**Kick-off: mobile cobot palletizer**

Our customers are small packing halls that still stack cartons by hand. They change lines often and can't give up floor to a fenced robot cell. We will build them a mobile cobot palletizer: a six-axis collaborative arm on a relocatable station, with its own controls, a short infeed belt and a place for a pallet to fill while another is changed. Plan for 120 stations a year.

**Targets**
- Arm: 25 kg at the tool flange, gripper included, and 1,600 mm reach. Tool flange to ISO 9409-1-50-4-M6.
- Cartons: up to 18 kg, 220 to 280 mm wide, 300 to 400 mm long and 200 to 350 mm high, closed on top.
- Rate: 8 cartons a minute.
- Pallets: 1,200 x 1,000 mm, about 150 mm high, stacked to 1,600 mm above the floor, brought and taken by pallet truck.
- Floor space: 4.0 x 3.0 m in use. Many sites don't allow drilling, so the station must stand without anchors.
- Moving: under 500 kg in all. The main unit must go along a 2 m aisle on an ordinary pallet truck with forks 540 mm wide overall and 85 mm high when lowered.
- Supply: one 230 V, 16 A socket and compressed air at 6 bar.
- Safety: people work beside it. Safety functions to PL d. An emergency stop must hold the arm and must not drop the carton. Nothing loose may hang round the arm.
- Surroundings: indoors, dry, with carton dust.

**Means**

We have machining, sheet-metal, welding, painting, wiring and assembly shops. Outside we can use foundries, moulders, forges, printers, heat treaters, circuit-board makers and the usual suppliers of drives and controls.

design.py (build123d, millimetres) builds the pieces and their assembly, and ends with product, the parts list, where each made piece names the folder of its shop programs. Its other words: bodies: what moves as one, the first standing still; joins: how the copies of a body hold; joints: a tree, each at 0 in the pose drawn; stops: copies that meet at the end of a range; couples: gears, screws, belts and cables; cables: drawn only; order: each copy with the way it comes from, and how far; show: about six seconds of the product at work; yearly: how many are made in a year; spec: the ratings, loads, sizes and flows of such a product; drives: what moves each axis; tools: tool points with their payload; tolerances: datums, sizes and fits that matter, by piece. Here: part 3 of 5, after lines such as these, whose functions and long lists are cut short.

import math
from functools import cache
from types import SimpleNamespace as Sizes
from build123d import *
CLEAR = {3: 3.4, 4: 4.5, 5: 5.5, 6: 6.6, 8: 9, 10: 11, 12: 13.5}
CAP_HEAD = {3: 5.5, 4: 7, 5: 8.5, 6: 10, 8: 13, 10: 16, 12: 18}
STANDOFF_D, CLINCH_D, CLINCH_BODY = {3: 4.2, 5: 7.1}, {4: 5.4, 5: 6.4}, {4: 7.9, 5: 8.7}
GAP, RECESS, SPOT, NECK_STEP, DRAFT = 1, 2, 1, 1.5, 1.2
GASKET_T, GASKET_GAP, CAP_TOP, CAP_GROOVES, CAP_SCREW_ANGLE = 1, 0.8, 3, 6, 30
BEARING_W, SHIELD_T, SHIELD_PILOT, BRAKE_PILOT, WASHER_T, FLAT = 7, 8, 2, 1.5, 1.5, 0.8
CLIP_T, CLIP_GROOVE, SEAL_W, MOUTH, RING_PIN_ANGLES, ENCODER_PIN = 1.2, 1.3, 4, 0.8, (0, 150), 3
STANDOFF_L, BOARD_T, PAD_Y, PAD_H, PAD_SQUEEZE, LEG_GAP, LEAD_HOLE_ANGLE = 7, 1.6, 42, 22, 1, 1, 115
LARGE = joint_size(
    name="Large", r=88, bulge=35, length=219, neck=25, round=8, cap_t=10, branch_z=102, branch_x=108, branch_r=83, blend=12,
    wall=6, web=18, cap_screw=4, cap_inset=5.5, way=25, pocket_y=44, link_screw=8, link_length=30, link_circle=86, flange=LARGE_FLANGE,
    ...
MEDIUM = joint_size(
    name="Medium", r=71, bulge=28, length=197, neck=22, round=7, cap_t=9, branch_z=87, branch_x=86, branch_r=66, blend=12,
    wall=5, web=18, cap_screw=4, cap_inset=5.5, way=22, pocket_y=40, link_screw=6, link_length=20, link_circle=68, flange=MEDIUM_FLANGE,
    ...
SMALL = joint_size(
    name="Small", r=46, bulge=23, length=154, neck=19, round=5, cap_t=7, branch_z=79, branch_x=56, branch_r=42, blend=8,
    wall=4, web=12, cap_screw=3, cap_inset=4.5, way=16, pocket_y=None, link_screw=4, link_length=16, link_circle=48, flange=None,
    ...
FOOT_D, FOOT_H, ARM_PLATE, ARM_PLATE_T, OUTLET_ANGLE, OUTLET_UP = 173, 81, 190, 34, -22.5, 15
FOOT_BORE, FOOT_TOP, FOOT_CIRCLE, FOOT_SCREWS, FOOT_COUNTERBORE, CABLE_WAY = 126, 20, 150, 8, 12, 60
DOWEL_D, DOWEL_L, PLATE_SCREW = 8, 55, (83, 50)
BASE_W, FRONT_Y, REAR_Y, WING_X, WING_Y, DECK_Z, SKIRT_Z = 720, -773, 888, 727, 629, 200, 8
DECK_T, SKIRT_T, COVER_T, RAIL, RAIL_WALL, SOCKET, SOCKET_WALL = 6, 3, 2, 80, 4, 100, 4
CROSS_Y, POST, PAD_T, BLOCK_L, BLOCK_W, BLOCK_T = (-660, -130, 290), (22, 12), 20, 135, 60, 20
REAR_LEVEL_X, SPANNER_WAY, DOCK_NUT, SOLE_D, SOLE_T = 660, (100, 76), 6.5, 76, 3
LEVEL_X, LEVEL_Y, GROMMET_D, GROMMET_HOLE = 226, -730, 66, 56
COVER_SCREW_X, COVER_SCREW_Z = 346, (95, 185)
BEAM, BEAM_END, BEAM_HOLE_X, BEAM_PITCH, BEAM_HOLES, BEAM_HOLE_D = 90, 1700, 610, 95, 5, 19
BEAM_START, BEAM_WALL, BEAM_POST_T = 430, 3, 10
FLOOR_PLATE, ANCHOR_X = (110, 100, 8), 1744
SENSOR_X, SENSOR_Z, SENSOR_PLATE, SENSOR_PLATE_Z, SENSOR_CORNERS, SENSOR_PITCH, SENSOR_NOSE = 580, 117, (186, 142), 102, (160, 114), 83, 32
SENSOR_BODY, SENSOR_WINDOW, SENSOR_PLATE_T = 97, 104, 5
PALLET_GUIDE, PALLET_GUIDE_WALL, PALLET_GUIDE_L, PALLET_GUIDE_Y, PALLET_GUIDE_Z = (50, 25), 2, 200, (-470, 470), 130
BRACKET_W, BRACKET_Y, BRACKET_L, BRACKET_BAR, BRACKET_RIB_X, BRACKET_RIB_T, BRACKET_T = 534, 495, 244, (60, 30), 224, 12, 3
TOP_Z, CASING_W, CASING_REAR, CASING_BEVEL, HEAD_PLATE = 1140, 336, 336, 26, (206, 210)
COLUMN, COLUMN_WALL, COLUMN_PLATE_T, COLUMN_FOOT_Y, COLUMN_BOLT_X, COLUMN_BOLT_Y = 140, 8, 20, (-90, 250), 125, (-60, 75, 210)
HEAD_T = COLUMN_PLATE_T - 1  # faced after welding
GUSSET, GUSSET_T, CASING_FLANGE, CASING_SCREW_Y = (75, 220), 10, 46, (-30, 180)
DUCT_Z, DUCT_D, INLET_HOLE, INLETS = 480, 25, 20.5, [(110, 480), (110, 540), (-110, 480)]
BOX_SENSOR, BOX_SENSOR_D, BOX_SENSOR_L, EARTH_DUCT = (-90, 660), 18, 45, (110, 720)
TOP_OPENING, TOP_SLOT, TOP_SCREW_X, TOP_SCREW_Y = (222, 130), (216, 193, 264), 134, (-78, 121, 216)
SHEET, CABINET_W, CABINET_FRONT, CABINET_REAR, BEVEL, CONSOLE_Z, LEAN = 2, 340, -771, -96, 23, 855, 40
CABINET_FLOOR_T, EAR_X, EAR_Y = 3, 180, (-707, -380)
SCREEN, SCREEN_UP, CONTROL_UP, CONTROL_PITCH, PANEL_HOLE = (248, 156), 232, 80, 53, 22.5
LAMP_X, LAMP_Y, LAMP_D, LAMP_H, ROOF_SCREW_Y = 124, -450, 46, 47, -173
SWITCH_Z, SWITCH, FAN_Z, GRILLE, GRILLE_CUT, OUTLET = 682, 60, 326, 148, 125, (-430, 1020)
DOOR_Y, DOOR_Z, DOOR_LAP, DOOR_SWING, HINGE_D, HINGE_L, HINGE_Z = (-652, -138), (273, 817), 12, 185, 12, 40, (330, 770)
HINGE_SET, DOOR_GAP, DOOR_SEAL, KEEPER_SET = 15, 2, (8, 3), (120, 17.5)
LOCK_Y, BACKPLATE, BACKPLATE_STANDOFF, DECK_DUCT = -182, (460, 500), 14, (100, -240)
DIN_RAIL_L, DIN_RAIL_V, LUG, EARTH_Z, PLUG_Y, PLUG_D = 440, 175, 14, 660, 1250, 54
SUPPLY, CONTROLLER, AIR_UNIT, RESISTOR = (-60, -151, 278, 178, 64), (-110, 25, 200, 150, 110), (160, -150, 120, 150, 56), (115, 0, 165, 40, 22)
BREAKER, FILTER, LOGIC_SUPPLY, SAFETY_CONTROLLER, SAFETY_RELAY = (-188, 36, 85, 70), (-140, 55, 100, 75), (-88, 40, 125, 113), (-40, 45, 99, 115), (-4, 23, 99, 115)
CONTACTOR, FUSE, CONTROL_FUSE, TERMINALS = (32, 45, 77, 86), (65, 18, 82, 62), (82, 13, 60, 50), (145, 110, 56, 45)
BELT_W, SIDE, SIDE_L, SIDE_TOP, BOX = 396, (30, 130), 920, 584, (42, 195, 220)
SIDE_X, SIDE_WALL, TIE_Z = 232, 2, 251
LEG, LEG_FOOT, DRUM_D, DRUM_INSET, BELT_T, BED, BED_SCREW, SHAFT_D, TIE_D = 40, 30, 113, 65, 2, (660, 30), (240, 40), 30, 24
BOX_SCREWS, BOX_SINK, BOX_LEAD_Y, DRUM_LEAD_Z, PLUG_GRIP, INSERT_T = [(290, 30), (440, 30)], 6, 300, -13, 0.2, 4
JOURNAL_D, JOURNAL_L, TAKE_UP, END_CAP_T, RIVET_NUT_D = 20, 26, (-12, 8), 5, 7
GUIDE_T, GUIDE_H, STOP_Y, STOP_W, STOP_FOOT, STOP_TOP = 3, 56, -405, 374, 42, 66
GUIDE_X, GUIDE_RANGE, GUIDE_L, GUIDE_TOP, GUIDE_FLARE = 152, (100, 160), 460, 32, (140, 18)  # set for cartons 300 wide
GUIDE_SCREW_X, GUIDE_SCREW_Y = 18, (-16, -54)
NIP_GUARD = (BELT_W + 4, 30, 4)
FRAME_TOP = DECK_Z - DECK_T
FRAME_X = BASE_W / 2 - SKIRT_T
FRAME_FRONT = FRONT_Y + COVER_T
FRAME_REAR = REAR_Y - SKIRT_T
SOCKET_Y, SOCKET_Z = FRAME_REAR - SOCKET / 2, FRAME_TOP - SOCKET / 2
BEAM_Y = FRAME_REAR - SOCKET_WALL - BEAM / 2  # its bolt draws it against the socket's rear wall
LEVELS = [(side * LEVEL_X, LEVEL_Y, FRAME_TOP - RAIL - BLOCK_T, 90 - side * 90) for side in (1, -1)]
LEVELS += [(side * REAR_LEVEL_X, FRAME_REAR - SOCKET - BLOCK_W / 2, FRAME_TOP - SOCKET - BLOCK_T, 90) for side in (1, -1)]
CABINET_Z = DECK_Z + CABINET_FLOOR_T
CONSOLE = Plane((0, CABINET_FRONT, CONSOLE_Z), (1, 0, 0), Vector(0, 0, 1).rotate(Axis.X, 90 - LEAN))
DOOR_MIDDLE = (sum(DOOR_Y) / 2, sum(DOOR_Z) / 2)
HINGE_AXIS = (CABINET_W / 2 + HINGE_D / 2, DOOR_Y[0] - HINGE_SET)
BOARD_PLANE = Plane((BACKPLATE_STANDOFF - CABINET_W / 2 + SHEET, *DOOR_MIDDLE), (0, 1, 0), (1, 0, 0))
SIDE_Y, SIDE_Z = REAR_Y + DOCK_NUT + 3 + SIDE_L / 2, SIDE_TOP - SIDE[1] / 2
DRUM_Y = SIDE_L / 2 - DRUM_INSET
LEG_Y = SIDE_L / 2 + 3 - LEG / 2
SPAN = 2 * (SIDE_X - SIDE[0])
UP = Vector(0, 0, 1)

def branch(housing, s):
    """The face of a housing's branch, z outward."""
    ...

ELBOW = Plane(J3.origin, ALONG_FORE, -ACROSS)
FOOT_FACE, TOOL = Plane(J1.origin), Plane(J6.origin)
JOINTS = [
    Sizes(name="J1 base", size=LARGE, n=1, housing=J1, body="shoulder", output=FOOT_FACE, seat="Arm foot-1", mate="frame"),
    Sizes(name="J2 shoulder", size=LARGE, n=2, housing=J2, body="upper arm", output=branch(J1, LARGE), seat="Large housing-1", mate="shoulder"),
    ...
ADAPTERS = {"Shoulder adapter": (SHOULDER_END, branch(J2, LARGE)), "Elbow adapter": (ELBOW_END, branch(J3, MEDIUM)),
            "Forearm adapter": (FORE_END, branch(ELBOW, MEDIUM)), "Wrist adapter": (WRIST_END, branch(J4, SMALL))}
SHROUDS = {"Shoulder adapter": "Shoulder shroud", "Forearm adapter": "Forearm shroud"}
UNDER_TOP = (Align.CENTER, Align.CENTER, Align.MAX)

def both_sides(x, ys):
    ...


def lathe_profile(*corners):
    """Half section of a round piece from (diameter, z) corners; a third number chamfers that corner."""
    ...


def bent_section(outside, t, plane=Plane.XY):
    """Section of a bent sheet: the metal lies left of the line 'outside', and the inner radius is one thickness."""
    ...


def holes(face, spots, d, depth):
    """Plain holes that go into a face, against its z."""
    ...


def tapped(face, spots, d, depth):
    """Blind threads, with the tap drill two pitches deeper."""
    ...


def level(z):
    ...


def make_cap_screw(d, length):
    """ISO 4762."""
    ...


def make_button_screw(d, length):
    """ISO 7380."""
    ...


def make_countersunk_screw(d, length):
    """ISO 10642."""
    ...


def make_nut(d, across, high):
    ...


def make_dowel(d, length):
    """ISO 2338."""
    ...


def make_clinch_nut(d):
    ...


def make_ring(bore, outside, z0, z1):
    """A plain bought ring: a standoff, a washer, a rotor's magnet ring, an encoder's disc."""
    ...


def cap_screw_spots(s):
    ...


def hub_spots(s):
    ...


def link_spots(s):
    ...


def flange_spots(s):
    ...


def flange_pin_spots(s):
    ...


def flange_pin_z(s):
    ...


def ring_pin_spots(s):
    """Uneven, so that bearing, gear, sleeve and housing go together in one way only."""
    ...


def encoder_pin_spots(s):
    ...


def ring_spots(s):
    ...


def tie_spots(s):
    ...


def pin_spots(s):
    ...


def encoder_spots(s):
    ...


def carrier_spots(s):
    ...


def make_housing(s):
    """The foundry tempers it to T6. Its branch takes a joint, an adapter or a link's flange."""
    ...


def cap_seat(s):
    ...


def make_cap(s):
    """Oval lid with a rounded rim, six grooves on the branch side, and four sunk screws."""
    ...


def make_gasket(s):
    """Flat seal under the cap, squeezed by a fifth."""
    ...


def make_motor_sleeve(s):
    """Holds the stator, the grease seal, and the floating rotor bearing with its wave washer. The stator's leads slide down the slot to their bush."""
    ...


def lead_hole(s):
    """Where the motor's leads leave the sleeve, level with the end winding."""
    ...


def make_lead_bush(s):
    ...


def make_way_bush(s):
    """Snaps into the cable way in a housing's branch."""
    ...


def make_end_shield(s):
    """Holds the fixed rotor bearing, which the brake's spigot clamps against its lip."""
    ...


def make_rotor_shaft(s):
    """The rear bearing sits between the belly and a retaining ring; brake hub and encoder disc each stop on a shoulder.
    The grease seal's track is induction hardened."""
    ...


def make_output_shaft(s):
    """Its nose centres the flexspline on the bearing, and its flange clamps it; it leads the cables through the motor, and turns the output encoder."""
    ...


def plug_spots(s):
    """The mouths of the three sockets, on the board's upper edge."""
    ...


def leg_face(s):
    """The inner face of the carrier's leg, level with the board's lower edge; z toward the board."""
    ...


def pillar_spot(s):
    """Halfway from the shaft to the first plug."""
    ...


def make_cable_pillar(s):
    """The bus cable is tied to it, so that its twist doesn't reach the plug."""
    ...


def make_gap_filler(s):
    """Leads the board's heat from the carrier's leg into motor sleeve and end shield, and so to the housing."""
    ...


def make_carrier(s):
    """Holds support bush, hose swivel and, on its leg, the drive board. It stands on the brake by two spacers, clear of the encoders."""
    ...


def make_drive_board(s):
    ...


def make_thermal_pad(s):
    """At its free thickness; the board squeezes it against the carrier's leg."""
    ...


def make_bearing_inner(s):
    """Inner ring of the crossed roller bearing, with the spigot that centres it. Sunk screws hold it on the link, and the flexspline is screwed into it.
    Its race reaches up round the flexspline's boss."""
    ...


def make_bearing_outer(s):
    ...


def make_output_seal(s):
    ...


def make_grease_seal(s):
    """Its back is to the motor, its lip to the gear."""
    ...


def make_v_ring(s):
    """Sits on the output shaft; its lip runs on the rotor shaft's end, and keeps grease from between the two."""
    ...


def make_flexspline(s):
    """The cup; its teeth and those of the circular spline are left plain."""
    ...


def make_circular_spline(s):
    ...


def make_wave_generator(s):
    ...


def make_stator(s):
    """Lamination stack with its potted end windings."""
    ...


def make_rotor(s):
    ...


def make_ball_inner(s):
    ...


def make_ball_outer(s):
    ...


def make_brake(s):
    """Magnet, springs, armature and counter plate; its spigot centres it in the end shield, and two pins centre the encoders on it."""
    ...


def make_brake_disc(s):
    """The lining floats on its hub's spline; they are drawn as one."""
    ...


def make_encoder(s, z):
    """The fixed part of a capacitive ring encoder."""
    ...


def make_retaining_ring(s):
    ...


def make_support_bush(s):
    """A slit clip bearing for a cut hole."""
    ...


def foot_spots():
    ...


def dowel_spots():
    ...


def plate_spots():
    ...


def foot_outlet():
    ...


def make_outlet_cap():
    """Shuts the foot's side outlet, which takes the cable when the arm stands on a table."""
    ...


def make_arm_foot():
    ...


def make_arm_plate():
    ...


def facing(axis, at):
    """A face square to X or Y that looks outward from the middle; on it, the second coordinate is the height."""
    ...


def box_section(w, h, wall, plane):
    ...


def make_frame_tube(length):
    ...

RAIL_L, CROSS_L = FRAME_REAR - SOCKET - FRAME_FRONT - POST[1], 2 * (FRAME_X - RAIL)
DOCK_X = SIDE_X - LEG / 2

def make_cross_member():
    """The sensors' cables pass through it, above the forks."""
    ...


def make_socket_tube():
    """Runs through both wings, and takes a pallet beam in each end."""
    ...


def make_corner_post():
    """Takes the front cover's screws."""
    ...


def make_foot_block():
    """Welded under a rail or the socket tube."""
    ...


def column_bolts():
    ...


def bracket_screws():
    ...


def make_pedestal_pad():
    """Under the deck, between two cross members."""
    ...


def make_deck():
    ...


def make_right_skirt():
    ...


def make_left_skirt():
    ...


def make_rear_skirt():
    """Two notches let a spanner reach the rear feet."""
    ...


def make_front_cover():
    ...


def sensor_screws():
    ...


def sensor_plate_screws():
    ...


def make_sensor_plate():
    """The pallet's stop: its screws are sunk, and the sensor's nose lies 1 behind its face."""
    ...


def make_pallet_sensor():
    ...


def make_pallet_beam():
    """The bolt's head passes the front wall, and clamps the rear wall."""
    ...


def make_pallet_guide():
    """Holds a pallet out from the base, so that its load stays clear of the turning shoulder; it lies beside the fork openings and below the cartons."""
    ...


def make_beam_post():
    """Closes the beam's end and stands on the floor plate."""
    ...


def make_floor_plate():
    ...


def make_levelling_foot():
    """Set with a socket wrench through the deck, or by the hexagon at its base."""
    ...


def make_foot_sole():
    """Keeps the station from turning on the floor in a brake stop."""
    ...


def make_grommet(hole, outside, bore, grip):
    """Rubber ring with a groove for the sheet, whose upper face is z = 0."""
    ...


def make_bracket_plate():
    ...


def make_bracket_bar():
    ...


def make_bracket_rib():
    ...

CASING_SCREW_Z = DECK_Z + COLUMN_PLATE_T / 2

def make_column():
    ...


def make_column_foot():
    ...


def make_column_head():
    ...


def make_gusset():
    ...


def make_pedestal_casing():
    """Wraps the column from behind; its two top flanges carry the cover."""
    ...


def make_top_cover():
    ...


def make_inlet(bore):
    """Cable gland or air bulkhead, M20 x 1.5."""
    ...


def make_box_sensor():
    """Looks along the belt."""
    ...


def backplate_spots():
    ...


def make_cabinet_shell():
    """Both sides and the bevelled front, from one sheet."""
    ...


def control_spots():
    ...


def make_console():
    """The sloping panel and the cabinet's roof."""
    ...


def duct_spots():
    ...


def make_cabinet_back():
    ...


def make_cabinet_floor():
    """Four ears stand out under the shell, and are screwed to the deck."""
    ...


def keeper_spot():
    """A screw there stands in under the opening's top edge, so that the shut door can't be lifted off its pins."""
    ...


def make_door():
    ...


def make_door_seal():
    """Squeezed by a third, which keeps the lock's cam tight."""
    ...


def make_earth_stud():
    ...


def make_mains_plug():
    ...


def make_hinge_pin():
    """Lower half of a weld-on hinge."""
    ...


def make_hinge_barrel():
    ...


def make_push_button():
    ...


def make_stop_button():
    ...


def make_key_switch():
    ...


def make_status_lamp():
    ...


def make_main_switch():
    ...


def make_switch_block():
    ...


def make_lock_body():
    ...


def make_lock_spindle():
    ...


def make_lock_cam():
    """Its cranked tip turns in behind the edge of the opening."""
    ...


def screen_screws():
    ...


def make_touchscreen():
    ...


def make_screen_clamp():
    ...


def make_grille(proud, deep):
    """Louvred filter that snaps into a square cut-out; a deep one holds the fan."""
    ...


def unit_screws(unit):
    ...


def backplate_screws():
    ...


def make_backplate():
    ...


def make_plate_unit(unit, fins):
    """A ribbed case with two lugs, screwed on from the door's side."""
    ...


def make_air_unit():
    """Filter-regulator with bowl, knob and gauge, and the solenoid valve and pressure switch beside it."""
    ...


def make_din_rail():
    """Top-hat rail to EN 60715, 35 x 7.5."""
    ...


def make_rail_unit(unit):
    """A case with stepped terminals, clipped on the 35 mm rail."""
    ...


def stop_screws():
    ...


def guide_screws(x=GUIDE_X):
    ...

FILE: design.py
def make_end_stop():
    """A channel across both sides, over the drum; the belt runs each carton square against it, under the box sensor's beam.
    Slots in its top set the guides to the carton."""
    t = GUIDE_T
    with BuildPart() as stop:
        extrude(bent_section([(STOP_Y - STOP_FOOT, 0), (STOP_Y, 0), (STOP_Y, GUIDE_H), (STOP_Y - STOP_TOP, GUIDE_H)], t, Plane.YZ), STOP_W / 2, both=True)
        with BuildSketch(), Locations((0, STOP_Y - STOP_FOOT)):
            Rectangle(2 * SIDE_X, STOP_FOOT - 4 * t, align=(Align.CENTER, Align.MIN))
        extrude(amount=t)
        holes(level(t), stop_screws(), CLEAR[5], t)
        with BuildSketch(level(GUIDE_H)), Locations(*guide_screws(sum(GUIDE_RANGE) / 2)):
            SlotCenterToCenter(GUIDE_RANGE[1] - GUIDE_RANGE[0], CLEAR[6])
        extrude(amount=-t, mode=Mode.SUBTRACT)
    return stop.part


def make_nip_guard():
    """A flat bar under the end stop's foot, flush with its face; the belt runs in under it with a gap of less than 5, to EN 619."""
    with BuildPart() as guard:
        Box(*NIP_GUARD, align=UNDER_TOP)
    return guard.part


def make_right_guide():
    """Its face is x = 0, flared where the carton comes in; its top runs on over the end stop."""
    (flare, angle), t, top = GUIDE_FLARE, GUIDE_T, GUIDE_H + GUIDE_T
    knee = GUIDE_L - flare
    with BuildPart() as guide:
        extrude(bent_section([(flare * math.tan(math.radians(angle)), GUIDE_L), (0, knee), (0, 0)], t), top - 4 * t)
        extrude(bent_section([(GUIDE_TOP, top), (0, top), (0, 0)], t, Plane.XZ), knee - 3 * t, dir=(0, 1, 0))
        with Locations((2.5 * t, 0, GUIDE_H)):
            Box(GUIDE_TOP - 2.5 * t, STOP_TOP, t, align=(Align.MIN, Align.MAX, Align.MIN))
        holes(level(top), [(GUIDE_SCREW_X, y) for y in GUIDE_SCREW_Y], CLEAR[6], t)
    return guide.part


def make_left_guide():
    with BuildPart() as guide:
        add(mirror(make_right_guide(), Plane.YZ, mode=Mode.PRIVATE))
    return guide.part


def make_conveyor_side(side):
    """Each screw's head passes the outer wall, and clamps the inner; side is 1 on the right, -1 on the left."""
    w, h = SIDE
    outer = facing("+X" if side > 0 else "-X", side * w / 2)
    inner = outer.offset(SIDE_WALL - w)
    with BuildPart() as tube:
        extrude(box_section(w, h, SIDE_WALL, Plane.XZ), SIDE_L / 2, both=True)
        for spots, d in (([(-side * DRUM_Y, 0)], 10), (both_sides(BED_SCREW[0], [BED_SCREW[1]]), 5)):
            holes(outer, spots, CAP_HEAD[d] + 1, SIDE_WALL)
            holes(inner, spots, CLEAR[d], SIDE_WALL)
        with BuildSketch(inner), Locations((side * (DRUM_Y + sum(TAKE_UP) / 2), 0)):  # the belt's take-up
            SlotCenterToCenter(TAKE_UP[1] - TAKE_UP[0], JOURNAL_D + 0.5)
        extrude(amount=-SIDE_WALL, mode=Mode.SUBTRACT)
        holes(level(h / 2), [(0, stop_screws()[0][1])], RIVET_NUT_D, SIDE_WALL)
        if side > 0:  # the belt control's nuts, and its lead to the drum
            holes(outer, BOX_SCREWS, RIVET_NUT_D, SIDE_WALL)
            holes(outer, [(BOX_LEAD_Y, DRUM_LEAD_Z)], CLEAR[8], SIDE_WALL)
            holes(inner, [(-DRUM_Y, DRUM_LEAD_Z)], CLEAR[5], SIDE_WALL)
    return tube.part


def make_end_cap():
    """Welded on a side's far end; the jack screw's head bears on it."""
    with BuildPart() as cap:
        with BuildSketch():
            RectangleRounded(*SIDE, 2 * SIDE_WALL)
            Circle(CLEAR[8] / 2, mode=Mode.SUBTRACT)
        extrude(amount=END_CAP_T)
    return cap.part


LEG_L, TIE_L, JACK_X = SIDE_TOP - SIDE[1] - LEG_FOOT, 2 * (SIDE_X - SIDE_WALL), SIDE_X - SIDE[0] / 2


def make_conveyor_leg(side):
    """The tie passes the inner wall, and is screwed to the outer; side is 1 on the right, -1 on the left."""
    inner = facing("-X" if side > 0 else "+X", -side * LEG / 2)
    with BuildPart() as leg:
        extrude(box_section(LEG, LEG, SIDE_WALL, level(LEG_FOOT)), LEG_L)
        holes(inner, [(0, TIE_Z)], CLEAR[10], LEG)
        holes(inner, [(0, TIE_Z)], TIE_D + 0.5, SIDE_WALL)
        holes(facing("+Y", LEG / 2), [(0, SOCKET_Z)], CLEAR[8], LEG)
        holes(facing("+Y", LEG / 2), [(0, SOCKET_Z)], CAP_HEAD[8] + 1, SIDE_WALL)
    return leg.part


def make_cross_bar(d, length):
    """A round bar with M10 in both ends: the legs' ties, and the drum's fixed shaft."""
    with BuildPart() as bar:
        Cylinder(d / 2, length, rotation=(0, 90, 0))
        for name, side in (("+X", 1), ("-X", -1)):
            tapped(facing(name, side * length / 2), [(0, 0)], 10, 23)
    return bar.part


def make_drum_motor():
    """Motor and gear on the drum's fixed shaft."""
    with BuildPart() as motor:
        add(make_cross_bar(SHAFT_D, SPAN))
        Cylinder(DRUM_D / 2 - 8, SPAN / 2, rotation=(0, 90, 0))
    return motor.part


def make_idler_shaft():
    """Its journals lie in the sides' slots, and a jack screw runs through each."""
    with BuildPart() as shaft:
        Cylinder(SHAFT_D / 2, SPAN - 1, rotation=(0, 90, 0))
        Cylinder(JOURNAL_D / 2, SPAN + 2 * JOURNAL_L, rotation=(0, 90, 0))
        holes(facing("+Y", JOURNAL_D / 2), both_sides(JACK_X, [0]), 8, JOURNAL_D)
    return shaft.part


def make_drum_shell():
    x = SPAN / 2 - 2
    with BuildPart() as shell:
        revolve(lathe_profile((SHAFT_D + 0.1, -x), (DRUM_D, -x), (DRUM_D, x), (SHAFT_D + 0.1, x), (SHAFT_D + 0.1, x - 15), (DRUM_D - 5, x - 15), (DRUM_D - 5, 15 - x), (SHAFT_D + 0.1, 15 - x)))
    return shell.part


def make_slider_bed():
    x, top = SPAN / 2, DRUM_D / 2
    with BuildPart() as bed:
        extrude(bent_section([(x, top - BED[1]), (x, top), (-x, top), (-x, top - BED[1])], SHEET, Plane.XZ), BED[0] / 2, both=True)
        holes(facing("+X", x), both_sides(BED_SCREW[0], [BED_SCREW[1]]), STANDOFF_D[5], SPAN)
    return bed.part


def make_belt():
    with BuildPart() as belt:
        with BuildSketch(Plane.YZ):
            SlotCenterToCenter(2 * DRUM_Y, DRUM_D + 2 * BELT_T)
            SlotCenterToCenter(2 * DRUM_Y, DRUM_D, mode=Mode.SUBTRACT)
        extrude(amount=BELT_W / 2, both=True)
    return belt.part


def make_end_plug(w, h, proud):
    """Plastic plug in the end of a tube; its ribs are left plain."""
    with BuildPart() as plug:
        with BuildSketch():
            RectangleRounded(w, h, 2 * SIDE_WALL)
        extrude(amount=proud)
        with BuildSketch():
            RectangleRounded(w - 2 * SIDE_WALL + PLUG_GRIP, h - 2 * SIDE_WALL + PLUG_GRIP, SIDE_WALL + PLUG_GRIP / 2)
            RectangleRounded(w - 4 * SIDE_WALL, h - 4 * SIDE_WALL, 1, mode=Mode.SUBTRACT)
        extrude(amount=-14)
    return plug.part


def make_leg_insert():
    with BuildPart() as insert:
        add(make_end_plug(LEG, LEG, INSERT_T))
        Cylinder(10, 11, align=UNDER_TOP)
        holes(level(INSERT_T), [(0, 0)], 10, INSERT_T + 11)
    return insert.part


def make_leg_foot():
    """Brings the belt level with the base."""
    with BuildPart() as foot:
        revolve(lathe_profile((0, 0), (LEG, 0), (LEG, 5), (10, 10), (10, 60, 0.6), (0, 60)))
        with BuildSketch(level(8)):
            RegularPolygon(7, 6, major_radius=False)
        extrude(amount=6)
    return foot.part


def make_belt_control():
    w, l, h = BOX
    with BuildPart() as box:
        with Locations((0, SIDE_L / 2, DRUM_D / 2)):
            Box(w, l, h, align=(Align.MIN, Align.MAX, Align.MAX))
        fillet(box.edges().filter_by(Axis.X), 3)
        holes(facing("+X", w), BOX_SCREWS, CLEAR[5], w)
        holes(facing("+X", w), BOX_SCREWS, CAP_HEAD[5] + 1, BOX_SINK)
    return box.part


# ---------------------------------------------------------------- placing
CAP_SCREW_L = {3: 8, 4: 12}


def at(spots, z=0, turn=Rot()):
    return [Pos(x, y, z) * turn for x, y in spots]


def at_levels(*heights):
    return [Pos(0, 0, z) for z in heights]


def on(faces, part, places=(Pos(),)):
    """A copy at each place on each face."""
    return [face.location * place * part for face in faces for place in places]


def drives(s):
    return [j.housing for j in JOINTS if j.size is s]


def housings(s):
    return drives(s) + ([ELBOW] if s is MEDIUM else [])


def outputs(s):
    return [j.output for j in JOINTS if j.size is s]


def legs(s):
    return [Plane(face.location * leg_face(s).location) for face in drives(s)]


def on_boards(sizes, make, slots):
    """Sockets or plugs of one width, on the drive boards of these sizes of joint."""
    s = sizes[0]
    return on([face for size in sizes for face in legs(size)], make(s.plug, s.plug.columns[slots[0]]), at([plug_spots(s)[k] for k in slots], STANDOFF_L + BOARD_T))


def adapter_screws(name):
    end, face = ADAPTERS[name]
    s = end.joint
    if name in SHROUDS:
        return on([face], make_cap_screw(s.flange.screw, s.flange.length), at(flange_spots(s), s.flange.t))
    return on([face], make_cap_screw(s.link_screw, end.screw), at(link_spots(s), end.web))


def adapter_pins(name):
    end, face = ADAPTERS[name]
    s = end.joint
    if name in SHROUDS:
        return on([face], make_dowel(s.pin, s.flange.pin_length), at(flange_pin_spots(s), flange_pin_z(s)))
    return on([face], make_dowel(s.pin, end.pin_length), at(pin_spots(s), s.pin_z))


def encoder_pin_length(s):
    return 2 * s.encoder_t + 4


FLIP, ALONG_Y, LYING = Rot(180, 0, 0), Rot(0, 0, 90), Rot(0, 90, 0)
FLOOR, DECK, ROOF = Plane.XY, level(DECK_Z), level(TOP_Z)
FRONT, REAR, CASING_BACK, CABINET_FACE = facing("-Y", FRONT_Y), facing("+Y", REAR_Y), facing("+Y", CASING_REAR), facing("-Y", CABINET_FRONT)
WINGS = [Plane((side * SENSOR_X, WING_Y, SENSOR_Z), (1, 0, 0), (0, -1, 0)) for side in (1, -1)]
BEAMS = [Plane((0, BEAM_Y, 0), (side, 0, 0), UP) for side in (1, -1)]
DOOR = Plane((CABINET_W / 2 + DOOR_GAP, *DOOR_MIDDLE), (0, 1, 0), (1, 0, 0))
LOCK = Plane((CABINET_W / 2 + DOOR_GAP + SHEET, LOCK_Y, DOOR_MIDDLE[1]), (0, 1, 0), (1, 0, 0))
SCREEN_FACE = Plane(CONSOLE.from_local_coords((0, SCREEN_UP, 0)), CONSOLE.x_dir, CONSOLE.z_dir)
RAIL_FACE = Plane(BOARD_PLANE.from_local_coords((0, DIN_RAIL_V, 0)), BOARD_PLANE.x_dir, BOARD_PLANE.z_dir)
CONVEYOR, SIDES_TOP = Plane((0, SIDE_Y, SIDE_Z)), Plane((0, SIDE_Y, SIDE_TOP))
CONVEYOR_SIDES = [Plane((side * SIDE_X, SIDE_Y, SIDE_Z), (0, side, 0), (side, 0, 0)) for side in (1, -1)]
LEG_SPOTS = both_sides(DOCK_X, [SIDE_Y - LEG_Y, SIDE_Y + LEG_Y])
EARTHS = [Plane((CABINET_W / 2 - 50, CABINET_REAR - SHEET, EARTH_Z), (1, 0, 0), (0, -1, 0)), Plane((DOOR.origin.X, DOOR_Y[0] + 50, EARTH_Z), (0, 1, 0), (-1, 0, 0)),
          Plane((COLUMN / 2, 0, EARTH_DUCT[1]), (0, 1, 0), (1, 0, 0)), Plane((EARTH_DUCT[0], CASING_REAR - SHEET, EARTH_DUCT[1]), (1, 0, 0), (0, -1, 0))]  # cabinet, door, column, casing
BOX_EYE = Plane((BOX_SENSOR[0], CASING_REAR, BOX_SENSOR[1]), (1, 0, 0), (0, 1, 0))
CROSS_WALLS = [Plane((DECK_DUCT[0], y + k * RAIL / 2, FRAME_TOP - RAIL / 2), (1, 0, 0), (0, k, 0)) for y in CROSS_Y[1:] for k in (-1, 1)]
SIDE_ENDS = [Plane((side * JACK_X, SIDE_Y + SIDE_L / 2, SIDE_Z), (1, 0, 0), (0, 1, 0)) for side in (1, -1)]
MAINS_PLUG = Plane((INLETS[0][0], PLUG_Y, PLUG_D / 2), (1, 0, 0), (0, 1, 0))
BUS, MOTOR = (0, 2), (1,)
PLATE_UNITS = {"Drive supply": SUPPLY, "Robot controller": CONTROLLER, "Air unit": AIR_UNIT, "Braking resistor": RESISTOR}
RAIL_UNITS = {"Breaker": BREAKER, "Mains filter": FILTER, "Logic supply": LOGIC_SUPPLY, "Safety controller": SAFETY_CONTROLLER, "Safety relay": SAFETY_RELAY,
              "Contactor": CONTACTOR, "Bus fuse": FUSE, "Control fuse": CONTROL_FUSE, "Terminal blocks": TERMINALS}

if __name__ == "__main__":
    assembly = Compound(children=[
        Pos(0, 0, DECK_Z) * make_deck(),  # Deck-1
        *on([FLOOR], make_frame_tube(RAIL_L), at(both_sides(FRAME_X - RAIL / 2, [FRAME_REAR - SOCKET - RAIL_L / 2]), FRAME_TOP - RAIL / 2, ALONG_Y)),  # Frame rail
        *on([FLOOR], make_cross_member(), at([(0, y) for y in CROSS_Y], FRAME_TOP - RAIL / 2)),  # Cross member
        Pos(0, SOCKET_Y, SOCKET_Z) * make_socket_tube(),  # Socket tube-1
        *on([FLOOR], make_corner_post(), at(both_sides(FRAME_X - POST[0] / 2, [FRAME_FRONT + POST[1] / 2]))),  # Corner post
        *on([FLOOR], make_foot_block(), [Pos(x, y, z) * Rot(0, 0, turn) for x, y, z, turn in LEVELS]),  # Foot block
        Pos(0, 0, FRAME_TOP - PAD_T) * make_pedestal_pad(),  # Pedestal pad-1
        Pos() * make_right_skirt(),  # Right skirt-1
        Pos() * make_left_skirt(),  # Left skirt-1
        REAR.location * make_rear_skirt(),  # Rear skirt-1
        *on([REAR], make_nut(12, 19, 10), at(both_sides(BEAM_HOLE_X, [SOCKET_Z]))),  # Weld nut
        *on([REAR], make_nut(8, 14, DOCK_NUT), at(both_sides(DOCK_X, [SOCKET_Z]))),  # Docking nut
        FRONT.location * make_front_cover(),  # Front cover-1
        *on([FRONT], make_button_screw(6, 12), at(both_sides(COVER_SCREW_X, COVER_SCREW_Z))),  # Front cover screw
        *on([FLOOR], make_levelling_foot(), [Pos(x, y) for x, y, *_ in LEVELS]),  # Levelling foot
        *on([FLOOR], make_foot_sole(), [Pos(x, y) for x, y, *_ in LEVELS]),  # Foot sole
        *on([FLOOR], make_nut(20, 30, 10), [Pos(x, y, z - 10) for x, y, z, _ in LEVELS]),  # Lock nut
        *on([DECK], make_grommet(GROMMET_HOLE, GROMMET_D, 48, DECK_T), at(both_sides(LEVEL_X, [LEVEL_Y]))),  # Deck grommet
        *on(CROSS_WALLS, make_grommet(DUCT_D, 32, 20, RAIL_WALL)),  # Frame grommet
        *on(WINGS, make_sensor_plate()),  # Sensor plate
        *on(WINGS, make_pallet_sensor()),  # Pallet sensor
        *on(WINGS, make_countersunk_screw(5, 12), at(sensor_screws(), SENSOR_PLATE_T)),  # Sensor screw
        *on(WINGS, make_countersunk_screw(5, 12), at(sensor_plate_screws(), SENSOR_PLATE_T)),  # Sensor plate screw
        *on(WINGS, make_clinch_nut(5), at(sensor_plate_screws(), -SKIRT_T, FLIP)),  # Skirt nut
        *[Pos(0, BEAM_Y, SOCKET_Z) * Rot(0, turn, 0) * make_pallet_beam() for turn in (0, 180)],  # Pallet beam
        *on(BEAMS, make_beam_post(), [Pos(0, 0, FLOOR_PLATE[2]) * facing("+X", BEAM_END).location]),  # Beam post
        *on(BEAMS, make_floor_plate(), at([(BEAM_END + BEAM_POST_T / 2, 0)])),  # Floor plate
        *on([FLOOR], make_pallet_guide(), at(both_sides(BASE_W / 2 + PALLET_GUIDE[0] / 2, PALLET_GUIDE_Y), PALLET_GUIDE_Z)),  # Pallet guide
        *on([facing("-Y", BEAM_Y + BEAM / 2 - BEAM_WALL)], make_cap_screw(12, 20), at(both_sides(BEAM_HOLE_X, [SOCKET_Z]))),  # Beam bolt
        Pos(0, BRACKET_Y, DECK_Z) * make_bracket_plate(),  # Bracket plate-1
        *on([DECK], make_bracket_bar(), at([(0, BRACKET_Y + k * (BRACKET_L - BRACKET_BAR[0]) / 2) for k in (-1, 1)], BRACKET_T + BRACKET_BAR[1] / 2)),  # Bracket bar
        *on([DECK], make_bracket_rib(), at(both_sides(BRACKET_RIB_X, [BRACKET_Y]), BRACKET_T + BRACKET_BAR[1] / 2)),  # Bracket rib
        *on([DECK], make_button_screw(6, 10), at(bracket_screws(), BRACKET_T)),  # Bracket screw
        DECK.location * make_column_foot(),  # Column foot-1
        Pos(0, 0, DECK_Z + COLUMN_PLATE_T) * make_column(),  # Column-1
        *on([DECK], make_gusset(), [Rot(0, 0, a) * Pos(COLUMN / 2, 0, COLUMN_PLATE_T) * Rot(90, 0, 0) for a in (0, 90, 180)]),  # Gusset
        ROOF.location * make_column_head(),  # Column head-1
        facing("-Y", -COLUMN / 2).location * Pos(0, DUCT_Z) * make_grommet(DUCT_D, 32, 20, COLUMN_WALL),  # Column grommet-1
        *on([DECK], make_cap_screw(12, 45), at(column_bolts(), COLUMN_PLATE_T)),  # Column bolt
        Pos() * make_pedestal_casing(),  # Pedestal casing-1
        *on([FLOOR], make_button_screw(5, 10), [Pos(x, y, CASING_SCREW_Z) * Rot(0, math.copysign(90, x), 0) for x, y in both_sides(CASING_W / 2, CASING_SCREW_Y)]),  # Casing screw
        ROOF.location * make_top_cover(),  # Top cover-1
        *on([ROOF], make_button_screw(4, 8), at(both_sides(TOP_SCREW_X, TOP_SCREW_Y))),  # Top cover screw
        *on([ROOF], make_clinch_nut(4), at(both_sides(TOP_SCREW_X, TOP_SCREW_Y), -2 * SHEET, FLIP)),  # Casing nut
        *on([CASING_BACK], make_inlet(10), at([(-x, z) for x, z in INLETS[:2]])),  # Cable gland
        *on([CASING_BACK], make_inlet(10), at([(-x, z) for x, z in INLETS[2:]])),  # Air inlet
        *on([CASING_BACK], make_nut(20, 26, 5), at([(-x, z) for x, z in INLETS], -SHEET - 5)),  # Inlet nut
        BOX_EYE.location * make_box_sensor(),  # Box sensor-1
        BOX_EYE.offset(-SHEET - 4).location * make_nut(BOX_SENSOR_D, 24, 4),  # Box sensor nut-1
        DECK.location * make_cabinet_floor(),  # Cabinet floor-1
        Pos() * make_cabinet_shell(),  # Cabinet shell-1
        facing("-Y", CABINET_REAR).location * make_cabinet_back(),  # Cabinet back-1
        Pos() * make_console(),  # Console-1
        *on([ROOF], make_clinch_nut(4), at(both_sides(LAMP_X, [ROOF_SCREW_Y]), -SHEET, FLIP)),  # Roof nut
        *on([ROOF], make_button_screw(4, 8), at(both_sides(LAMP_X, [ROOF_SCREW_Y]))),  # Roof screw
        Pos(*DECK_DUCT, CABINET_Z) * make_grommet(DUCT_D, 32, 20, CABINET_FLOOR_T),  # Floor grommet-1
        *on([DECK], make_button_screw(6, 10), at(both_sides(EAR_X, EAR_Y), CABINET_FLOOR_T)),  # Cabinet screw
        *on([facing("-Y", CABINET_REAR - SHEET)], make_grommet(DUCT_D, 32, 20, SHEET), at(duct_spots())),  # Duct grommet
        DOOR.location * make_door(),  # Door-1
        DOOR.location * make_door_seal(),  # Door seal-1
        DOOR.location * Pos(*keeper_spot()) * FLIP * make_clinch_nut(5),  # Keeper nut-1
        DOOR.location * Pos(*keeper_spot(), SHEET) * make_button_screw(5, 12),  # Keeper screw-1

        *on([FLOOR], make_hinge_pin(), [Pos(*HINGE_AXIS, z) for z in HINGE_Z]),  # Hinge pin
        *on([FLOOR], make_hinge_barrel(), [Pos(*HINGE_AXIS, z) for z in HINGE_Z]),  # Hinge barrel
        *on(EARTHS, make_earth_stud()),  # Earth stud
        *on(EARTHS, make_nut(6, 10, 5.2), at_levels(2)),  # Earth nut
        MAINS_PLUG.location * make_mains_plug(),  # Mains plug-1
        LOCK.location * make_lock_body(),  # Lock body-1
        LOCK.location * make_lock_spindle(),  # Lock spindle-1
        LOCK.location * make_lock_cam(),  # Lock cam-1
        LOCK.location * Pos(0, 0, -15.1) * FLIP * make_button_screw(5, 8),  # Lock screw-1
        SCREEN_FACE.location * make_touchscreen(),  # Touchscreen-1
        *on([SCREEN_FACE], make_screen_clamp(), at([(x, 0) for x, _ in screen_screws()[::2]])),  # Screen clamp
        *on([SCREEN_FACE], make_button_screw(4, 10), at(screen_screws(), -38, FLIP)),  # Screen screw
        CONSOLE.location * Pos(*control_spots()[0]) * make_stop_button(),  # Emergency stop button-1
        CONSOLE.location * Pos(*control_spots()[1]) * make_push_button(),  # Start button-1
        CONSOLE.location * Pos(*control_spots()[2]) * make_push_button(),  # Reset button-1
        CONSOLE.location * Pos(*control_spots()[3]) * make_push_button(),  # Pause button-1
        CONSOLE.location * Pos(*control_spots()[4]) * make_key_switch(),  # Key switch-1
        *on([ROOF], make_status_lamp(), at(both_sides(LAMP_X, [LAMP_Y]))),  # Status lamp
        *on([CONSOLE], make_nut(22, 27, 5), at(control_spots(), -SHEET - 5)),  # Panel nut
        *on([ROOF], make_nut(22, 27, 5), at(both_sides(LAMP_X, [LAMP_Y]), -SHEET - 5)),  # Panel nut
        *on([LOCK], make_nut(22, 27, 5), at_levels(-SHEET - 5)),  # Panel nut
        CABINET_FACE.location * Pos(0, SWITCH_Z) * make_main_switch(),  # Main switch handle-1
        CABINET_FACE.location * Pos(0, SWITCH_Z) * make_switch_block(),  # Main switch-1
        CABINET_FACE.location * Pos(0, FAN_Z) * make_grille(12, 60),  # Filter fan-1
        facing("-X", -CABINET_W / 2).location * Pos(-OUTLET[0], OUTLET[1]) * make_grille(6, 20),  # Outlet filter-1
        *on([BOARD_PLANE], make_ring(5, STANDOFF_D[5], 0, BACKPLATE_STANDOFF), at(backplate_spots(), -SHEET - BACKPLATE_STANDOFF)),  # Backplate standoff
        BOARD_PLANE.location * make_backplate(),  # Backplate-1
        *on([BOARD_PLANE], make_button_screw(5, 10), at(backplate_spots())),  # Backplate screw
        *on([BOARD_PLANE], make_clinch_nut(4), at(backplate_screws(), -SHEET, FLIP)),  # Backplate nut
        BOARD_PLANE.location * make_plate_unit(SUPPLY, 12),  # Drive supply-1
        BOARD_PLANE.location * make_plate_unit(CONTROLLER, 9),  # Robot controller-1
        BOARD_PLANE.location * make_air_unit(),  # Air unit-1
        BOARD_PLANE.location * make_plate_unit(RESISTOR, 3),  # Braking resistor-1
        *on([BOARD_PLANE], make_button_screw(4, 8), at([p for unit in PLATE_UNITS.values() for p in unit_screws(unit)], SHEET)),  # Unit screw
        RAIL_FACE.location * make_din_rail(),  # DIN rail-1
        *on([RAIL_FACE], make_button_screw(4, 8), at(both_sides(DIN_RAIL_L / 2 - 8, [0]), 1)),  # Rail screw
        RAIL_FACE.location * make_rail_unit(BREAKER),  # Breaker-1
        RAIL_FACE.location * make_rail_unit(FILTER),  # Mains filter-1
        RAIL_FACE.location * make_rail_unit(LOGIC_SUPPLY),  # Logic supply-1
        RAIL_FACE.location * make_rail_unit(SAFETY_CONTROLLER),  # Safety controller-1
        RAIL_FACE.location * make_rail_unit(SAFETY_RELAY),  # Safety relay-1
        RAIL_FACE.location * make_rail_unit(CONTACTOR),  # Contactor-1
        RAIL_FACE.location * make_rail_unit(FUSE),  # Bus fuse-1
        RAIL_FACE.location * make_rail_unit(CONTROL_FUSE),  # Control fuse-1
        RAIL_FACE.location * make_rail_unit(TERMINALS),  # Terminal blocks-1
        CONVEYOR.location * Pos(JACK_X, 0) * make_conveyor_side(1),  # Right conveyor side-1
        CONVEYOR.location * Pos(-JACK_X, 0) * make_conveyor_side(-1),  # Left conveyor side-1
        *on(SIDE_ENDS, make_end_cap()),  # End cap
        *on(SIDE_ENDS, make_cap_screw(8, 80), at_levels(END_CAP_T)),  # Jack screw with locking patch
        *on([CONVEYOR], make_end_plug(*SIDE, 2), at(both_sides(JACK_X, [-SIDE_L / 2]), 0, Rot(90, 0, 0))),  # Side plug
        *on([FLOOR], make_conveyor_leg(1), at(LEG_SPOTS[0::2])),  # Right conveyor leg
        *on([FLOOR], make_conveyor_leg(-1), at(LEG_SPOTS[1::2])),  # Left conveyor leg
        *on([FLOOR], make_leg_insert(), at(LEG_SPOTS, LEG_FOOT, FLIP)),  # Leg insert
        *on([FLOOR], make_leg_foot(), at(LEG_SPOTS)),  # Leg foot
        *on([FLOOR], make_nut(10, 16, 5), at(LEG_SPOTS, LEG_FOOT - INSERT_T - 5)),  # Leg lock nut
        *on([CONVEYOR], make_cross_bar(TIE_D, TIE_L), at([(0, -LEG_Y), (0, LEG_Y)], TIE_Z - SIDE_Z)),  # Leg tie
        *on(CONVEYOR_SIDES, make_button_screw(10, 20), at(both_sides(LEG_Y, [TIE_Z - SIDE_Z]))),  # Leg tie screw
        CONVEYOR.location * Pos(0, -DRUM_Y) * make_drum_motor(),  # Drum motor shaft-1
        CONVEYOR.location * Pos(0, -DRUM_Y) * LYING * make_drum_shell(),  # Drum motor shell-1
        CONVEYOR.location * Pos(0, DRUM_Y) * make_idler_shaft(),  # Idler shaft-1
        CONVEYOR.location * Pos(0, DRUM_Y) * LYING * make_drum_shell(),  # Idler roller-1
        *[face.location * Pos(-side * DRUM_Y, 0, SIDE_WALL - SIDE[0]) * make_cap_screw(10, 20) for face, side in zip(CONVEYOR_SIDES, (1, -1))],  # Drum screw with thread lock
        CONVEYOR.location * make_slider_bed(),  # Slider bed-1
        *on(CONVEYOR_SIDES, make_ring(5, STANDOFF_D[5], 0, 10), at(both_sides(BED_SCREW[0], [BED_SCREW[1]]), -SIDE[0], FLIP)),  # Bed standoff
        *on(CONVEYOR_SIDES, make_cap_screw(5, 10), at(both_sides(BED_SCREW[0], [BED_SCREW[1]]), SIDE_WALL - SIDE[0])),  # Bed screw
        CONVEYOR.location * make_belt(),  # Belt-1
        CONVEYOR.location * Pos(SIDE_X, 0) * make_belt_control(),  # Belt control-1
        *on(CONVEYOR_SIDES[:1], make_cap_screw(5, 45), at(BOX_SCREWS, BOX[0] - BOX_SINK)),  # Belt control screw
        *on(CONVEYOR_SIDES[:1], make_ring(5, RIVET_NUT_D, -12, 0), at(BOX_SCREWS)),  # Rivet nut
        *on([SIDES_TOP], make_ring(5, RIVET_NUT_D, -12, 0), at(stop_screws())),  # Rivet nut
        SIDES_TOP.location * make_end_stop(),  # End stop-1
        SIDES_TOP.location * Pos(0, STOP_Y - NIP_GUARD[1] / 2) * make_nip_guard(),  # Nip guard-1
        *on([SIDES_TOP], make_button_screw(5, 12), at(stop_screws(), GUIDE_T)),  # End stop screw
        SIDES_TOP.location * Pos(GUIDE_X, STOP_Y) * make_right_guide(),  # Right guide-1
        SIDES_TOP.location * Pos(-GUIDE_X, STOP_Y) * make_left_guide(),  # Left guide-1
        *on([SIDES_TOP], make_nut(6, 10, 5.2), at(guide_screws(), GUIDE_H - GUIDE_T - 5.2)),  # Guide nut
        *on([SIDES_TOP], make_cap_screw(6, 16), at(guide_screws(), GUIDE_H + GUIDE_T)),  # Guide screw
        *on([REAR], make_cap_screw(8, 10), at(both_sides(DOCK_X, [SOCKET_Z]), DOCK_NUT + SIDE_WALL)),  # Docking screw
        ROOF.location * make_arm_plate(),  # Arm plate-1
        *on([ROOF], make_cap_screw(10, 40), at(plate_spots(), -HEAD_T, FLIP)),  # Arm plate screw
        FOOT_FACE.location * make_arm_foot(),  # Arm foot-1
        FOOT_FACE.location * foot_outlet().location * make_outlet_cap(),  # Outlet cap-1
        *on([ROOF], make_cap_screw(10, 40), at(foot_spots(), FOOT_COUNTERBORE, FLIP)),  # Foot screw
        *on([ROOF], make_dowel(DOWEL_D, DOWEL_L), at(dowel_spots(), (ARM_PLATE_T - DOWEL_L) / 2)),  # Foot dowel
        *on(housings(LARGE), make_housing(LARGE)),  # Large housing
        *on(housings(LARGE), make_way_bush(LARGE), [branch(Plane.XY, LARGE).location]),  # Large cable bush
        *on(housings(LARGE), make_gasket(LARGE), at_levels(LARGE.rim_z - (GASKET_T - GASKET_GAP) / 2)),  # Large gasket
        *on(housings(LARGE), make_cap(LARGE), at_levels(LARGE.length - LARGE.cap_t)),  # Large cap
        *on(housings(LARGE), make_cap_screw(LARGE.cap_screw, CAP_SCREW_L[LARGE.cap_screw]), at(cap_screw_spots(LARGE), LARGE.length - LARGE.cap_t + cap_seat(LARGE))),  # Large cap screw
        *on(outputs(LARGE), make_dowel(LARGE.pin, LARGE.pin_length), at(pin_spots(LARGE), LARGE.pin_z)),  # Large hub pin
        *on(drives(LARGE), make_bearing_outer(LARGE)),  # Large output bearing outer ring
        *on(outputs(LARGE), make_bearing_inner(LARGE)),  # Large output bearing inner ring
        *on(drives(LARGE), make_output_seal(LARGE)),  # Large output seal
        *on(outputs(LARGE), make_cap_screw(LARGE.link_screw, LARGE.link_length), at(link_spots(LARGE), LARGE.link_z)),  # Large link screw
        *on(drives(LARGE), make_dowel(LARGE.pin, LARGE.ring_pin), at(ring_pin_spots(LARGE), LARGE.ring_pin_z)),  # Large ring pin
        *on(outputs(LARGE), make_flexspline(LARGE)),  # Large flexspline
        *on(drives(LARGE), make_circular_spline(LARGE)),  # Large circular spline
        *on(drives(LARGE), make_wave_generator(LARGE)),  # Large wave generator
        *on(outputs(LARGE), make_output_shaft(LARGE)),  # Large output shaft
        *on(outputs(LARGE), make_cap_screw(LARGE.hub_screw, LARGE.hub_length), at(hub_spots(LARGE), LARGE.hub_z)),  # Large hub screw
        *on(outputs(LARGE), make_v_ring(LARGE)),  # Large shaft seal
        *on(drives(LARGE), make_cap_screw(LARGE.ring_screw, LARGE.ring_length), at(ring_spots(LARGE), LARGE.floor_z - SPOT)),  # Large ring screw
        *on(drives(LARGE), make_motor_sleeve(LARGE)),  # Large motor sleeve
        *on(drives(LARGE), make_grease_seal(LARGE)),  # Large grease seal
        *on(drives(LARGE), make_lead_bush(LARGE), [lead_hole(LARGE).location]),  # Large lead bush
        *on(drives(LARGE), make_stator(LARGE)),  # Large stator
        *on(drives(LARGE), make_rotor(LARGE)),  # Large rotor
        *on(drives(LARGE), make_rotor_shaft(LARGE)),  # Large rotor shaft
        *on(drives(LARGE), make_ball_inner(LARGE), at_levels(LARGE.front_z, LARGE.rear_z)),  # Large rotor bearing inner ring
        *on(drives(LARGE), make_ball_outer(LARGE), at_levels(LARGE.front_z, LARGE.rear_z)),  # Large rotor bearing outer ring
        *on(drives(LARGE), make_ring(LARGE.bearing_d - 6, LARGE.bearing_d - 0.4, 0, WASHER_T), at_levels(LARGE.ledge_z)),  # Large wave washer
        *on(drives(LARGE), make_end_shield(LARGE)),  # Large end shield
        *on(drives(LARGE), make_retaining_ring(LARGE), at_levels(LARGE.clip_z)),  # Large retaining ring
        *on(drives(LARGE), make_brake(LARGE)),  # Large brake
        *on(drives(LARGE), make_brake_disc(LARGE)),  # Large brake disc
        *on(drives(LARGE), make_dowel(ENCODER_PIN, encoder_pin_length(LARGE)), at(encoder_pin_spots(LARGE), LARGE.encoder_z - 5)),  # Large encoder pin
        *on(drives(LARGE), make_encoder(LARGE, LARGE.encoder_z)),  # Large motor encoder
        *on(drives(LARGE), make_ring(LARGE.disc_d, LARGE.seat + 12, LARGE.encoder_z + 0.5, LARGE.reader_z - 1)),  # Large motor encoder disc
        *on(drives(LARGE), make_carrier(LARGE)),  # Large carrier
        *on(drives(LARGE), make_support_bush(LARGE)),  # Large support bush
        *on(drives(LARGE), make_encoder(LARGE, LARGE.reader_z)),  # Large output encoder
        *on(outputs(LARGE), make_ring(LARGE.tube_d, LARGE.seat + 12, LARGE.reader_z + 0.5, LARGE.stack_z - 1)),  # Large output encoder disc
        *on(drives(LARGE), make_cap_screw(LARGE.tie_screw, LARGE.tie_length), at(tie_spots(LARGE), LARGE.tie_z)),  # Large tie screw
        *on(drives(LARGE), make_cap_screw(3, LARGE.stack_length), at(encoder_spots(LARGE), LARGE.stack_z)),  # Large encoder screw
        *on(drives(LARGE), make_ring(3.2, 6, LARGE.encoder_z, LARGE.carrier_z), at(carrier_spots(LARGE))),  # Large carrier spacer
        *on(drives(LARGE), make_cap_screw(3, LARGE.carrier_length), at(carrier_spots(LARGE), LARGE.top_z)),  # Large carrier screw
        *on(drives(LARGE), make_cable_pillar(LARGE), at([pillar_spot(LARGE)], LARGE.top_z)),  # Large cable pillar
        *on(legs(LARGE), make_thermal_pad(LARGE)),  # Large thermal pad
        *on(drives(LARGE), make_gap_filler(LARGE)),  # Large gap filler
        *on(legs(LARGE) + legs(MEDIUM), make_drive_board(LARGE), at_levels(STANDOFF_L)),  # Arm drive board
        *on(housings(MEDIUM), make_housing(MEDIUM)),  # Medium housing
        *on(housings(MEDIUM), make_way_bush(MEDIUM), [branch(Plane.XY, MEDIUM).location]),  # Medium cable bush
        *on(housings(MEDIUM), make_gasket(MEDIUM), at_levels(MEDIUM.rim_z - (GASKET_T - GASKET_GAP) / 2)),  # Medium gasket
        *on(housings(MEDIUM), make_cap(MEDIUM), at_levels(MEDIUM.length - MEDIUM.cap_t)),  # Medium cap
        *on(housings(MEDIUM), make_cap_screw(MEDIUM.cap_screw, CAP_SCREW_L[MEDIUM.cap_screw]), at(cap_screw_spots(MEDIUM), MEDIUM.length - MEDIUM.cap_t + cap_seat(MEDIUM))),  # Medium cap screw
        *on(outputs(MEDIUM), make_dowel(MEDIUM.pin, MEDIUM.pin_length), at(pin_spots(MEDIUM), MEDIUM.pin_z)),  # Medium hub pin
        *on(drives(MEDIUM), make_bearing_outer(MEDIUM)),  # Medium output bearing outer ring
        *on(outputs(MEDIUM), make_bearing_inner(MEDIUM)),  # Medium output bearing inner ring
        *on(drives(MEDIUM), make_output_seal(MEDIUM)),  # Medium output seal
        *on(outputs(MEDIUM), make_cap_screw(MEDIUM.link_screw, MEDIUM.link_length), at(link_spots(MEDIUM), MEDIUM.link_z)),  # Medium link screw
        *on(drives(MEDIUM), make_dowel(MEDIUM.pin, MEDIUM.ring_pin), at(ring_pin_spots(MEDIUM), MEDIUM.ring_pin_z)),  # Medium ring pin
        *on(outputs(MEDIUM), make_flexspline(MEDIUM)),  # Medium flexspline
        *on(drives(MEDIUM), make_circular_spline(MEDIUM)),  # Medium circular spline
        *on(drives(MEDIUM), make_wave_generator(MEDIUM)),  # Medium wave generator
        *on(outputs(MEDIUM), make_output_shaft(MEDIUM)),  # Medium output shaft
        *on(outputs(MEDIUM), make_cap_screw(MEDIUM.hub_screw, MEDIUM.hub_length), at(hub_spots(MEDIUM), MEDIUM.hub_z)),  # Medium hub screw
        *on(outputs(MEDIUM), make_v_ring(MEDIUM)),  # Medium shaft seal
        *on(drives(MEDIUM), make_cap_screw(MEDIUM.ring_screw, MEDIUM.ring_length), at(ring_spots(MEDIUM), MEDIUM.floor_z - SPOT)),  # Medium ring screw
        *on(drives(MEDIUM), make_motor_sleeve(MEDIUM)),  # Medium motor sleeve
        *on(drives(MEDIUM), make_grease_seal(MEDIUM)),  # Medium grease seal
        *on(drives(MEDIUM), make_lead_bush(MEDIUM), [lead_hole(MEDIUM).location]),  # Medium lead bush
        *on(drives(MEDIUM), make_stator(MEDIUM)),  # Medium stator
        *on(drives(MEDIUM), make_rotor(MEDIUM)),  # Medium rotor
        *on(drives(MEDIUM), make_rotor_shaft(MEDIUM)),  # Medium rotor shaft
        *on(drives(MEDIUM), make_ball_inner(MEDIUM), at_levels(MEDIUM.front_z, MEDIUM.rear_z)),  # Medium rotor bearing inner ring
        *on(drives(MEDIUM), make_ball_outer(MEDIUM), at_levels(MEDIUM.front_z, MEDIUM.rear_z)),  # Medium rotor bearing outer ring
        *on(drives(MEDIUM), make_ring(MEDIUM.bearing_d - 6, MEDIUM.bearing_d - 0.4, 0, WASHER_T), at_levels(MEDIUM.ledge_z)),  # Medium wave washer
        *on(drives(MEDIUM), make_end_shield(MEDIUM)),  # Medium end shield
        *on(drives(MEDIUM), make_retaining_ring(MEDIUM), at_levels(MEDIUM.clip_z)),  # Medium retaining ring
        *on(drives(MEDIUM), make_brake(MEDIUM)),  # Medium brake
        *on(drives(MEDIUM), make_brake_disc(MEDIUM)),  # Medium brake disc
        *on(drives(MEDIUM), make_dowel(ENCODER_PIN, encoder_pin_length(MEDIUM)), at(encoder_pin_spots(MEDIUM), MEDIUM.encoder_z - 5)),  # Medium encoder pin
        *on(drives(MEDIUM), make_encoder(MEDIUM, MEDIUM.encoder_z)),  # Medium motor encoder
        *on(drives(MEDIUM), make_ring(MEDIUM.disc_d, MEDIUM.seat + 12, MEDIUM.encoder_z + 0.5, MEDIUM.reader_z - 1)),  # Medium motor encoder disc
        *on(drives(MEDIUM), make_carrier(MEDIUM)),  # Medium carrier
        *on(drives(MEDIUM), make_support_bush(MEDIUM)),  # Medium support bush
        *on(drives(MEDIUM), make_encoder(MEDIUM, MEDIUM.reader_z)),  # Medium output encoder
        *on(outputs(MEDIUM), make_ring(MEDIUM.tube_d, MEDIUM.seat + 12, MEDIUM.reader_z + 0.5, MEDIUM.stack_z - 1)),  # Medium output encoder disc
        *on(drives(MEDIUM), make_cap_screw(MEDIUM.tie_screw, MEDIUM.tie_length), at(tie_spots(MEDIUM), MEDIUM.tie_z)),  # Medium tie screw
        *on(drives(MEDIUM), make_cap_screw(3, MEDIUM.stack_length), at(encoder_spots(MEDIUM), MEDIUM.stack_z)),  # Medium encoder screw
        *on(drives(MEDIUM), make_ring(3.2, 6, MEDIUM.encoder_z, MEDIUM.carrier_z), at(carrier_spots(MEDIUM))),  # Medium carrier spacer
        *on(drives(MEDIUM), make_cap_screw(3, MEDIUM.carrier_length), at(carrier_spots(MEDIUM), MEDIUM.top_z)),  # Medium carrier screw
        *on(drives(MEDIUM), make_cable_pillar(MEDIUM), at([pillar_spot(MEDIUM)], MEDIUM.top_z)),  # Medium cable pillar
        *on(legs(MEDIUM), make_thermal_pad(MEDIUM)),  # Medium thermal pad
        *on(drives(MEDIUM), make_gap_filler(MEDIUM)),  # Medium gap filler
        *on(housings(SMALL), make_housing(SMALL)),  # Small housing
        *on(housings(SMALL), make_way_bush(SMALL), [branch(Plane.XY, SMALL).location]),  # Small cable bush
        *on(housings(SMALL), make_gasket(SMALL), at_levels(SMALL.rim_z - (GASKET_T - GASKET_GAP) / 2)),  # Small gasket
        *on(housings(SMALL), make_cap(SMALL), at_levels(SMALL.length - SMALL.cap_t)),  # Small cap
        *on(housings(SMALL), make_cap_screw(SMALL.cap_screw, CAP_SCREW_L[SMALL.cap_screw]), at(cap_screw_spots(SMALL), SMALL.length - SMALL.cap_t + cap_seat(SMALL))),  # Small cap screw
        *on(outputs(SMALL), make_dowel(SMALL.pin, SMALL.pin_length), at(pin_spots(SMALL), SMALL.pin_z)),  # Small hub pin
